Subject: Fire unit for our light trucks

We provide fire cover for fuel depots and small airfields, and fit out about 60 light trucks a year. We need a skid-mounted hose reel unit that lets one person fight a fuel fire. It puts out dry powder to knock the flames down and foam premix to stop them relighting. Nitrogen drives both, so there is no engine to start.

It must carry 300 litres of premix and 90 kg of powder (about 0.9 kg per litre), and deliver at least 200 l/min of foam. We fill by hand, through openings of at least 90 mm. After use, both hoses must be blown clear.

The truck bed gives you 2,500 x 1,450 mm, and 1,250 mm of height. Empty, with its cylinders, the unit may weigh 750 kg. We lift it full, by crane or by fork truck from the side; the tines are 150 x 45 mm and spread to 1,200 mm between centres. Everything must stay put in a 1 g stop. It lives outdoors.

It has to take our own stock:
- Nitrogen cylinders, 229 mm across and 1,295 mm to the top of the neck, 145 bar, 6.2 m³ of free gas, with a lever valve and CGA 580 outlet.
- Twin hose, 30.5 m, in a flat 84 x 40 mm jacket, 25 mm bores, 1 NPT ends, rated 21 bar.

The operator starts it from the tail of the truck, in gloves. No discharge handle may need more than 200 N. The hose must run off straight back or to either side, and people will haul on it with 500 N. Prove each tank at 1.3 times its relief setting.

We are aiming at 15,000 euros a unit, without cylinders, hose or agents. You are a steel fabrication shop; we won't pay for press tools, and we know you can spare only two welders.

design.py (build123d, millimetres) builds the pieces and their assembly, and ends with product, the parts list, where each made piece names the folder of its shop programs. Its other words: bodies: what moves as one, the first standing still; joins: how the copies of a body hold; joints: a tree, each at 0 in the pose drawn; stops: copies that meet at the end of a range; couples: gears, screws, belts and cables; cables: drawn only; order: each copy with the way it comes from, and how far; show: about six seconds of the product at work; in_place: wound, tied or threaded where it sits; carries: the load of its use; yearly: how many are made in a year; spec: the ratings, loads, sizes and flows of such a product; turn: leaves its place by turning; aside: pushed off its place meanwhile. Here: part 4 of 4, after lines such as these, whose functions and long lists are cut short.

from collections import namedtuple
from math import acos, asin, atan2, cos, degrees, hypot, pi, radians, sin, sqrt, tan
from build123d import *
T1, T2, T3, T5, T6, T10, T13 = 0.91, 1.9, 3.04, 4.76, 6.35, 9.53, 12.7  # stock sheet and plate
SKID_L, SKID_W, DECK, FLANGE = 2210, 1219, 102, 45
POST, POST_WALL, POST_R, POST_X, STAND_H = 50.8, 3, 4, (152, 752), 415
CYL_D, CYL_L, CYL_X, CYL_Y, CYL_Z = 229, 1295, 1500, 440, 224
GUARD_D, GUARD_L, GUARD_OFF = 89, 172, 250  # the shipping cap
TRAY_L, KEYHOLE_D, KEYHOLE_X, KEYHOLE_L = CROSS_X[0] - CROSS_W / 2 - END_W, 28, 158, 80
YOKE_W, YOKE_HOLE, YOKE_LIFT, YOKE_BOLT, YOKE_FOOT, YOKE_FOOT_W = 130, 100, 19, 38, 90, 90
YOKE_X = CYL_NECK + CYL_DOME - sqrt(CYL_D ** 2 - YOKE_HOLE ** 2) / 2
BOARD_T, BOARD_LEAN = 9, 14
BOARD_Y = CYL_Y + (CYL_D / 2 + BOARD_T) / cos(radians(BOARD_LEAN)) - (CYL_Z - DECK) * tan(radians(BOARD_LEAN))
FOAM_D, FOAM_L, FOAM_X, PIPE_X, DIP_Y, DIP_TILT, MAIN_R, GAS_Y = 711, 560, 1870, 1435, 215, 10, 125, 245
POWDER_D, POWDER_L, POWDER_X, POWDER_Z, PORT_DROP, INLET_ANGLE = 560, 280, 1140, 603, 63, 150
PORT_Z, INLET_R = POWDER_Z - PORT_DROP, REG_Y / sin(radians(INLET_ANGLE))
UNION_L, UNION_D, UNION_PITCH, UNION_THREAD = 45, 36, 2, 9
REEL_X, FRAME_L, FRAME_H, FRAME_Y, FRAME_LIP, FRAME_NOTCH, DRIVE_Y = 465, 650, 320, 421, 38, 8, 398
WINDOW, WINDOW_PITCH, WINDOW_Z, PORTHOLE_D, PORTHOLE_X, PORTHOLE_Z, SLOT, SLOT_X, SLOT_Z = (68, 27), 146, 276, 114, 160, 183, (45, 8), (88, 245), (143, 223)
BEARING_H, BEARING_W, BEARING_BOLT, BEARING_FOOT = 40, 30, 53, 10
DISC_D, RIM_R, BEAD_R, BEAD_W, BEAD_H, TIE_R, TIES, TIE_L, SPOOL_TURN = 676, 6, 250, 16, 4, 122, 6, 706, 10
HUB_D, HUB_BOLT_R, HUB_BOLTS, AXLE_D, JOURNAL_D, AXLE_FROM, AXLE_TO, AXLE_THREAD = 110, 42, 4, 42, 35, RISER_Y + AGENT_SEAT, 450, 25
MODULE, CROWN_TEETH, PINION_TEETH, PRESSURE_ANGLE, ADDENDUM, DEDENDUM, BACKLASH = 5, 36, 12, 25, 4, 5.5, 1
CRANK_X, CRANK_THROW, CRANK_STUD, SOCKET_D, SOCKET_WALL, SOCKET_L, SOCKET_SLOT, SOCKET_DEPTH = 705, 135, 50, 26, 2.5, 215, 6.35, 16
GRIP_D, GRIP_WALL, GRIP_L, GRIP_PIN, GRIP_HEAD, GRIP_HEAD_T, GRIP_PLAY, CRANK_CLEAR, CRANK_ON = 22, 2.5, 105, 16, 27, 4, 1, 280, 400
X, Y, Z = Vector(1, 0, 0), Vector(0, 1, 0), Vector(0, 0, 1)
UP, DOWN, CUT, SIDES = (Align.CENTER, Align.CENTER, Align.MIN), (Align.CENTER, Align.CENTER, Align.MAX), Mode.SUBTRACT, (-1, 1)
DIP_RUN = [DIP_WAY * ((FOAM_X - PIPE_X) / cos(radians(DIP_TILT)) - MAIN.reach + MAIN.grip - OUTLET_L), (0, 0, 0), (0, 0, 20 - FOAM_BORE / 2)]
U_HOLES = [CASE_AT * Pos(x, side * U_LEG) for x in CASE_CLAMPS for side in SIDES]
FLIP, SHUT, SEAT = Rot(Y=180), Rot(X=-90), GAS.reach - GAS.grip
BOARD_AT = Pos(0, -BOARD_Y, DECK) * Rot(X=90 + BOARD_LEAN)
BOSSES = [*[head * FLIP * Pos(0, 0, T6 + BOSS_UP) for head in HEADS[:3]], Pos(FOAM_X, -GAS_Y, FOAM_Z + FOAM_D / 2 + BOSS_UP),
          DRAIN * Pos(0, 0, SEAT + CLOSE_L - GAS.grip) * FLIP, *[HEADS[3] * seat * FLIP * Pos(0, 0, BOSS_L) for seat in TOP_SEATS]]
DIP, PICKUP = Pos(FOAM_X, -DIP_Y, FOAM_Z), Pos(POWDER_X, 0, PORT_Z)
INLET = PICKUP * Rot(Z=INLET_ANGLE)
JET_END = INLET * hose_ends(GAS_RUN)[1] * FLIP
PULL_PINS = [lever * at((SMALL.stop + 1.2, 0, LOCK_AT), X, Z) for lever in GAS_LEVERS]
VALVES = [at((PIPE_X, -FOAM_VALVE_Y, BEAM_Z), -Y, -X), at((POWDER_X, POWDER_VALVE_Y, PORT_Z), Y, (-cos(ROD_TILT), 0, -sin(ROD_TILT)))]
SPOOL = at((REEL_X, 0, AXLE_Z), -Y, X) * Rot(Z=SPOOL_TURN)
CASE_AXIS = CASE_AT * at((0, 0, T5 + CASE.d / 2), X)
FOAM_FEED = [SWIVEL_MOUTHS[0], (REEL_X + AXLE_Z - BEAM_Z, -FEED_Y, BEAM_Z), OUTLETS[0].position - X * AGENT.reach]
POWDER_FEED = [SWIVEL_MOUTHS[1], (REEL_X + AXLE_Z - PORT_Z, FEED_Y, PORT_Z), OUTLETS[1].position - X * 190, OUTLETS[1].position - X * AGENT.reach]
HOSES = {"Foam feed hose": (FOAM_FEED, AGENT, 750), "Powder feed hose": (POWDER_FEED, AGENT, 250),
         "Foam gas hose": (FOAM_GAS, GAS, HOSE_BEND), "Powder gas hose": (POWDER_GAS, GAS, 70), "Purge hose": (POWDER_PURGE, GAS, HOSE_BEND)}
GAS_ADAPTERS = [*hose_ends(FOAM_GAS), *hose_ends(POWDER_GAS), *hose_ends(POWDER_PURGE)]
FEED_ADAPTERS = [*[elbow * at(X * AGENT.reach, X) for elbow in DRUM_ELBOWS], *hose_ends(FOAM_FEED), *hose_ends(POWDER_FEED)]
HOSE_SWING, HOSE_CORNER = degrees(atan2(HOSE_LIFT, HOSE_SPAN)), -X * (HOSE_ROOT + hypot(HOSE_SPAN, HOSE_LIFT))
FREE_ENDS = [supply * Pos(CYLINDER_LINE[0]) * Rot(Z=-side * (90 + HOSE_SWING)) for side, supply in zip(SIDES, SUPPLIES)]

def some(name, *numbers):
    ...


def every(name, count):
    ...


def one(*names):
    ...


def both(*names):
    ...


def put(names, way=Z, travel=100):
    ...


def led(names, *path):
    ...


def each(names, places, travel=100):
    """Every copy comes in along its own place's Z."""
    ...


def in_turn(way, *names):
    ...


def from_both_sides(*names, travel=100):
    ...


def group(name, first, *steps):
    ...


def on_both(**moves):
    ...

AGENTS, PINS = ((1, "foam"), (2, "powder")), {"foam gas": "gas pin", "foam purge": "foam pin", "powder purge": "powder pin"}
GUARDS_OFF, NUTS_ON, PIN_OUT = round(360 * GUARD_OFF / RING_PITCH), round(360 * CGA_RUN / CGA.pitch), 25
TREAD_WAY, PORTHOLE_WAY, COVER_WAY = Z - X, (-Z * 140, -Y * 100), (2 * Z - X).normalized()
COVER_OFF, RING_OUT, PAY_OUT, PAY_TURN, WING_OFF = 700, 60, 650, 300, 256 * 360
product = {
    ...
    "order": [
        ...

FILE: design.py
        group("powder tank", one("Powder shell"), led(["@pickup tube"], -Y * 115, -Z * 200), led(["@gas tube"], Plane(INLET).x_dir * -58, -Z * 400), put(one("Powder top head")),
              put(["Fill neck-2", "Vent stub-1", "Tank boss-6", "Tank boss-7"]), put(one("Vent flange")), *[put(every(name, 3), Plane(JET_END).z_dir, 130) for name in ("Check sleeve", "Sleeve clamp")],
              put(["@powder bottom"], -Z, 250), put(["Plug-2"], -Z, 250), *each(["Tank gauge-2", "Relief valve-2"], BOSSES[5:]),
              put(["Discharge valve-2", "Discharge ball-2"], Y), *in_turn(Y, "Reducer-2", "Outlet elbow-2"), put(["Gas elbow-5"], Plane(INLET).x_dir), put(["Check valve-2"], -Z)),
        put(["@powder tank"], Z, 500), put(every("Tank bolt", 4), Z, 40), put(["@foam tank"], Z, 1000),
        led(some("Tank bolt", 5, 6), Z * 40, X * 150), put(some("Tank bolt", 7, 8), Z, 40), put(every("Tank nut", 6), -Z, 40), put(one("Drain pipe"), Y, 450), put(one("Drain cap"), Y),

        # The foam gas line is built out from both of its ports, and closed at the union
        *in_turn(Z, "Close nipple-1", "Gas tee-1"), put(["Relief valve-1"], X), *in_turn(-X, "Top pipe-1", "Gas elbow-1"), *in_turn(-Z, "Nipple-1"),
        put(["Gas valve-1", "Gas valve lever-1"], -Z, 20), *in_turn(-Z, "Nipple-2", "Gas tee-2", "Check valve-1"), *in_turn(-Y, "Nipple-3"), put(one("Union tail", "Union nut"), -Y),
        put(["Nipple-4"]), put(["Gas valve-2", "Gas valve lever-2"]), put(one("Drop pipe")),
        group("purge arm", ["Gas elbow-2"], *in_turn(Y, "Purge pipe-1", "Union-1")), put(["@purge arm"]) | {"aside": {"Union nut-1": Y * (UNION_THREAD + 1)}},
        *in_turn(Z, "Close nipple-2", "Gas elbow-3"), put(one("Vent pipe"), Y), put(["Gas valve-3", "Gas valve lever-3"], Y), *in_turn(Y, "Close nipple-3", "Gas elbow-4"),
        *each(every("Pull pin", 3), PULL_PINS),
        *[put([name], Plane(VALVES[k - 1]).x_dir, travel) for k, agent in AGENTS for name, travel in ((f"Universal joint-{k}", 60), (f"{agent.title()} rod-1", PIPE_X))],
        put(every("Spring pin", 2), Z, 50), put(some("Spring pin", 3, 4), Plane(VALVES[1]).y_dir, 50),

        led(one("Packing board"), Z * 150, X * 70, Z * 400) | {"turn": {"at": (0, -BOARD_Y, DECK + 30), "axis": -X, "angle": BOARD_LEAN}},
        put(both("Board washer"), -Plane(BOARD_AT).z_dir, 40), put(both("Board bolt"), -Plane(BOARD_AT).z_dir, 40), put(both("Board nut"), Plane(BOARD_AT).z_dir, 40),
        *[step for k in (1, 2) for step in (
            group(f"cylinder {k}", [f"Nitrogen cylinder-{k}", f"Cylinder lever-{k}"], put([f"Valve cap-{k}"], -X, GUARD_OFF)), put([f"@cylinder {k}"], -X, CYL_X),
            group(f"yoke {k}", [f"Yoke foot-{k}"], put([f"Yoke bolt-{k}"], -Z), *in_turn(Z, f"Neck yoke-{k}", f"Yoke washer-{k}", f"Yoke nut-{k}")),
            led([f"@yoke {k}"], X * (KEYHOLE_X + YOKE_BOLT - YOKE_X), Z * YOKE_LIFT, -X * 220),
            group(f"cylinder hose {k}", [f"Cylinder hose-{k}"], put([f"Gas coupling-{k}"], X), put([f"Cylinder coupling-{k}", f"Cylinder nut-{k}"], -Plane(FREE_ENDS[k - 1]).z_dir)),
            put([f"@cylinder hose {k}"], -X))],

        group("reel frame", both("Reel foot"), put(one("Near frame"), -Y), put(one("Far frame"), Y), put(one("Pinion guard")), led(one("Lip plate"), -Z * 40, Y * 100, Z * 400), put(one("Data plate", "Name strip"), -Y), put(every("Rivet", 4), -Y),
              led(one("Stowage bolt"), -Z * 40, X * (REEL_X + PORTHOLE_X - CRANK_X - CRANK_STUD), -Z * 90, -Y * 100),
              put(one("Guide bar"), -X), put(every("Guide bolt", 4), -X), *[led(some("Guide nut", *ks), X * 40, -side * Y * 100, Z * 400) for side, ks in zip(SIDES, ((1, 2), (3, 4)))]),
        put(["@reel frame"], Z, 700), put(every("Foot bolt", 4)), put(every("Foot nut", 4), -Z, 40),
        group("near end", ["Axle-1"], put(["Hub flange-1"], -Y, 150), put(["Drum elbow-3"], Y), put(["Reel disc-1"], -Y, 150), put(one("Crown gear"), -Y, 150), put(every("Gear bolt", HUB_BOLTS), -Y)),
        group("far end", ["Axle-2"], put(["Hub flange-2"], Y, 150), put(["Drum elbow-4"], -Y), put(["Reel disc-2"], Y, 150), put(every("Hub bolt", HUB_BOLTS), Y)),
        group("spool", one("Drum"), put(["@near end"], -Y, 250), *[put(every(name, TIES), Y, 900) for name in ("Tie rod", "Spacer pipe")], put(["@far end"], Y, 250),
              put(every("Dome nut", TIES), -Y), put(every("Dome nut", 2 * TIES)[TIES:], Y), *[put(both(name), Plane(SPOOL).y_dir, 350) for name in ("Riser", "Drum elbow")],
              *from_both_sides("Pillow block", "Bearing insert"), *from_both_sides("Swivel nut", "Swivel elbow")),
        put(["@spool"], Z, 700), put(every("Bearing bolt", 4), Z, 40),
        *[led([f"Bearing nut-{k + 1}"], -Z * 130, X * SIDES[k % 2] * (PORTHOLE_X - BEARING_BOLT), Y * SIDES[k // 2] * 100) for k in range(4)],
        group("rewind drive", one("Pinion bracket"), put(one("Pinion shaft"), -X, 150), put(one("Pinion"), X), put(some("Spring pin", 5, 6)), put(one("Grease nipple"), -Y)),
        led(["@rewind drive"], -X * 40, Z * 60, -Y * 300), led(both("Bracket bolt"), *PORTHOLE_WAY),
        group("brake", one("Brake screw"), *in_turn(Y, "Brake nut-2", "Brake nut-1")), put(one("Brake pad"), -Y), put(["@brake"], -Y),
        group("crank", one("Crank arm"), put(one("Crank socket"), -Z), put(one("Crank grip")), put(one("Crank pin"), Z, 150)),
        put(["@crank"], Z, 300), put(one("Wing nut")),
        put(both("Tube packer"), -Y), put(one("Document tube"), -Y), put(both("U bolt"), -Y), *each(both("Tube cap"), [CASE_AXIS * FLIP, CASE_AXIS]),
        *[led([name], Y * 20, X * (REEL_X - hole.position.X), Z * (STAND_H - 20 - hole.position.Z), -Y * 80, Z * 60, -Y * 200) for name, hole in zip(every("Clamp nut", 4), U_HOLES)],
        led(one("Gas adapter", "Gas adapter nut"), -Z * 20, -X * 80, -Y * 500),
        *[put([f"Gas adapter-{k}", f"Gas adapter nut-{k}"], Plane(place).z_dir, 20) for k, place in enumerate(GAS_ADAPTERS[3:], 4)],
        *[put([f"Feed adapter-{k}", f"Feed adapter nut-{k}"], Plane(place).z_dir, 20) for k, place in enumerate(FEED_ADAPTERS, 1)],
        {"put": one(*HOSES), "in_place": "threaded"},  # each is led through the frame, and made up with the two swivel nuts
        {"put": one("Twin hose"), "in_place": "wound"},
        group("guide", one("Guide roller"), *from_both_sides("Roller plug"), *from_both_sides("Roller block")),
        put(["@guide"]), put(both("Block bolt"), -Z), put(both("Guide spool")), put(both("Shoulder screw"), Z, 150),
        group("nozzles", one("Tie bar"), *[step for k, agent in AGENTS for step in (
            group(f"{agent} nozzle", [f"Nozzle-{k}", f"Trigger-{k}"], put([f"Feed coupling-{k}"]), put(one(f"{agent.title()} tip"), -Z)), put([f"@{agent} nozzle"], -X))], put(every("Nozzle bolt", 4), X)),
        put(["@nozzles"], -X, 300), put(one("Ring pin"), Z, 40), put(both("Cap gasket")), put(both("Fill cap")),
        put(one("Cover"), COVER_WAY, COVER_OFF),
    ],
    "carries": [{"on": one("Foam shell"), "newtons": 3000}, {"on": one("Powder bottom head"), "newtons": 900}],

    "spec": {
        "size": [SKID_L, SKID_W + 2 * (FLANGE - T5), None], "grams": 650000,
        "work": [{"drive": "rewind", "by": "arm", "out": "reel", "travel": 360 * PINION_TEETH / CROWN_TEETH},
                 *[{"drive": f"{agent} valve", "by": "arm", "out": f"{agent} valve", "travel": 90, "newtons": 20000} for _, agent in AGENTS]],
        "loads": [*[{"in": copy, "bar": 17.2} for copy in one("Foam shell", "Powder shell")], *[{"joint": name, "newton_metres": 20} for name in ("rewind", "foam valve")]],
        "flows": [{"of": "water", "bar": 15, "in": DIP_RUN[0] + DIP.position, "out": FOAM_FEED[0], "open": {"foam valve": 90}, "shut": {"foam valve": 0}, "bore": 19},
                  {"of": "air", "bar": 15, "in": (POWDER_X, 2 * MAIN_R, PORT_Z), "out": POWDER_FEED[0], "open": {"powder valve": 90}, "shut": {"powder valve": 0}, "bore": 19}],
    },
    "show": [{"move": on_both(guard=GUARDS_OFF, pin=PIN_OUT) | {"cover": COVER_OFF, "wing nut": WING_OFF}, "seconds": 1},
             {"move": on_both(hose=HOSE_SWING) | {"ring pin": RING_OUT, "crank.slide": CRANK_CLEAR, "crank.turn": 27}, "seconds": 0.4}, {"move": on_both(nut=NUTS_ON) | {"crank.turn": 90}, "seconds": 0.5},
             {"move": on_both(cylinder=90) | {"brake": 180, "crank.slide": CRANK_ON}, "seconds": 0.5}, {"move": on_both(valve=90), "seconds": 0.6},
             {"move": {"nozzles": PAY_OUT, "rewind": -PAY_TURN}, "seconds": 1.2}, {"move": on_both(trigger=17), "seconds": 0.4}, {"move": on_both(valve=0, purge=90), "seconds": 0.6},
             {"move": on_both(trigger=0) | {"nozzles": 0, "rewind": 0, "grip": -PAY_TURN}, "seconds": 1.2}],
}
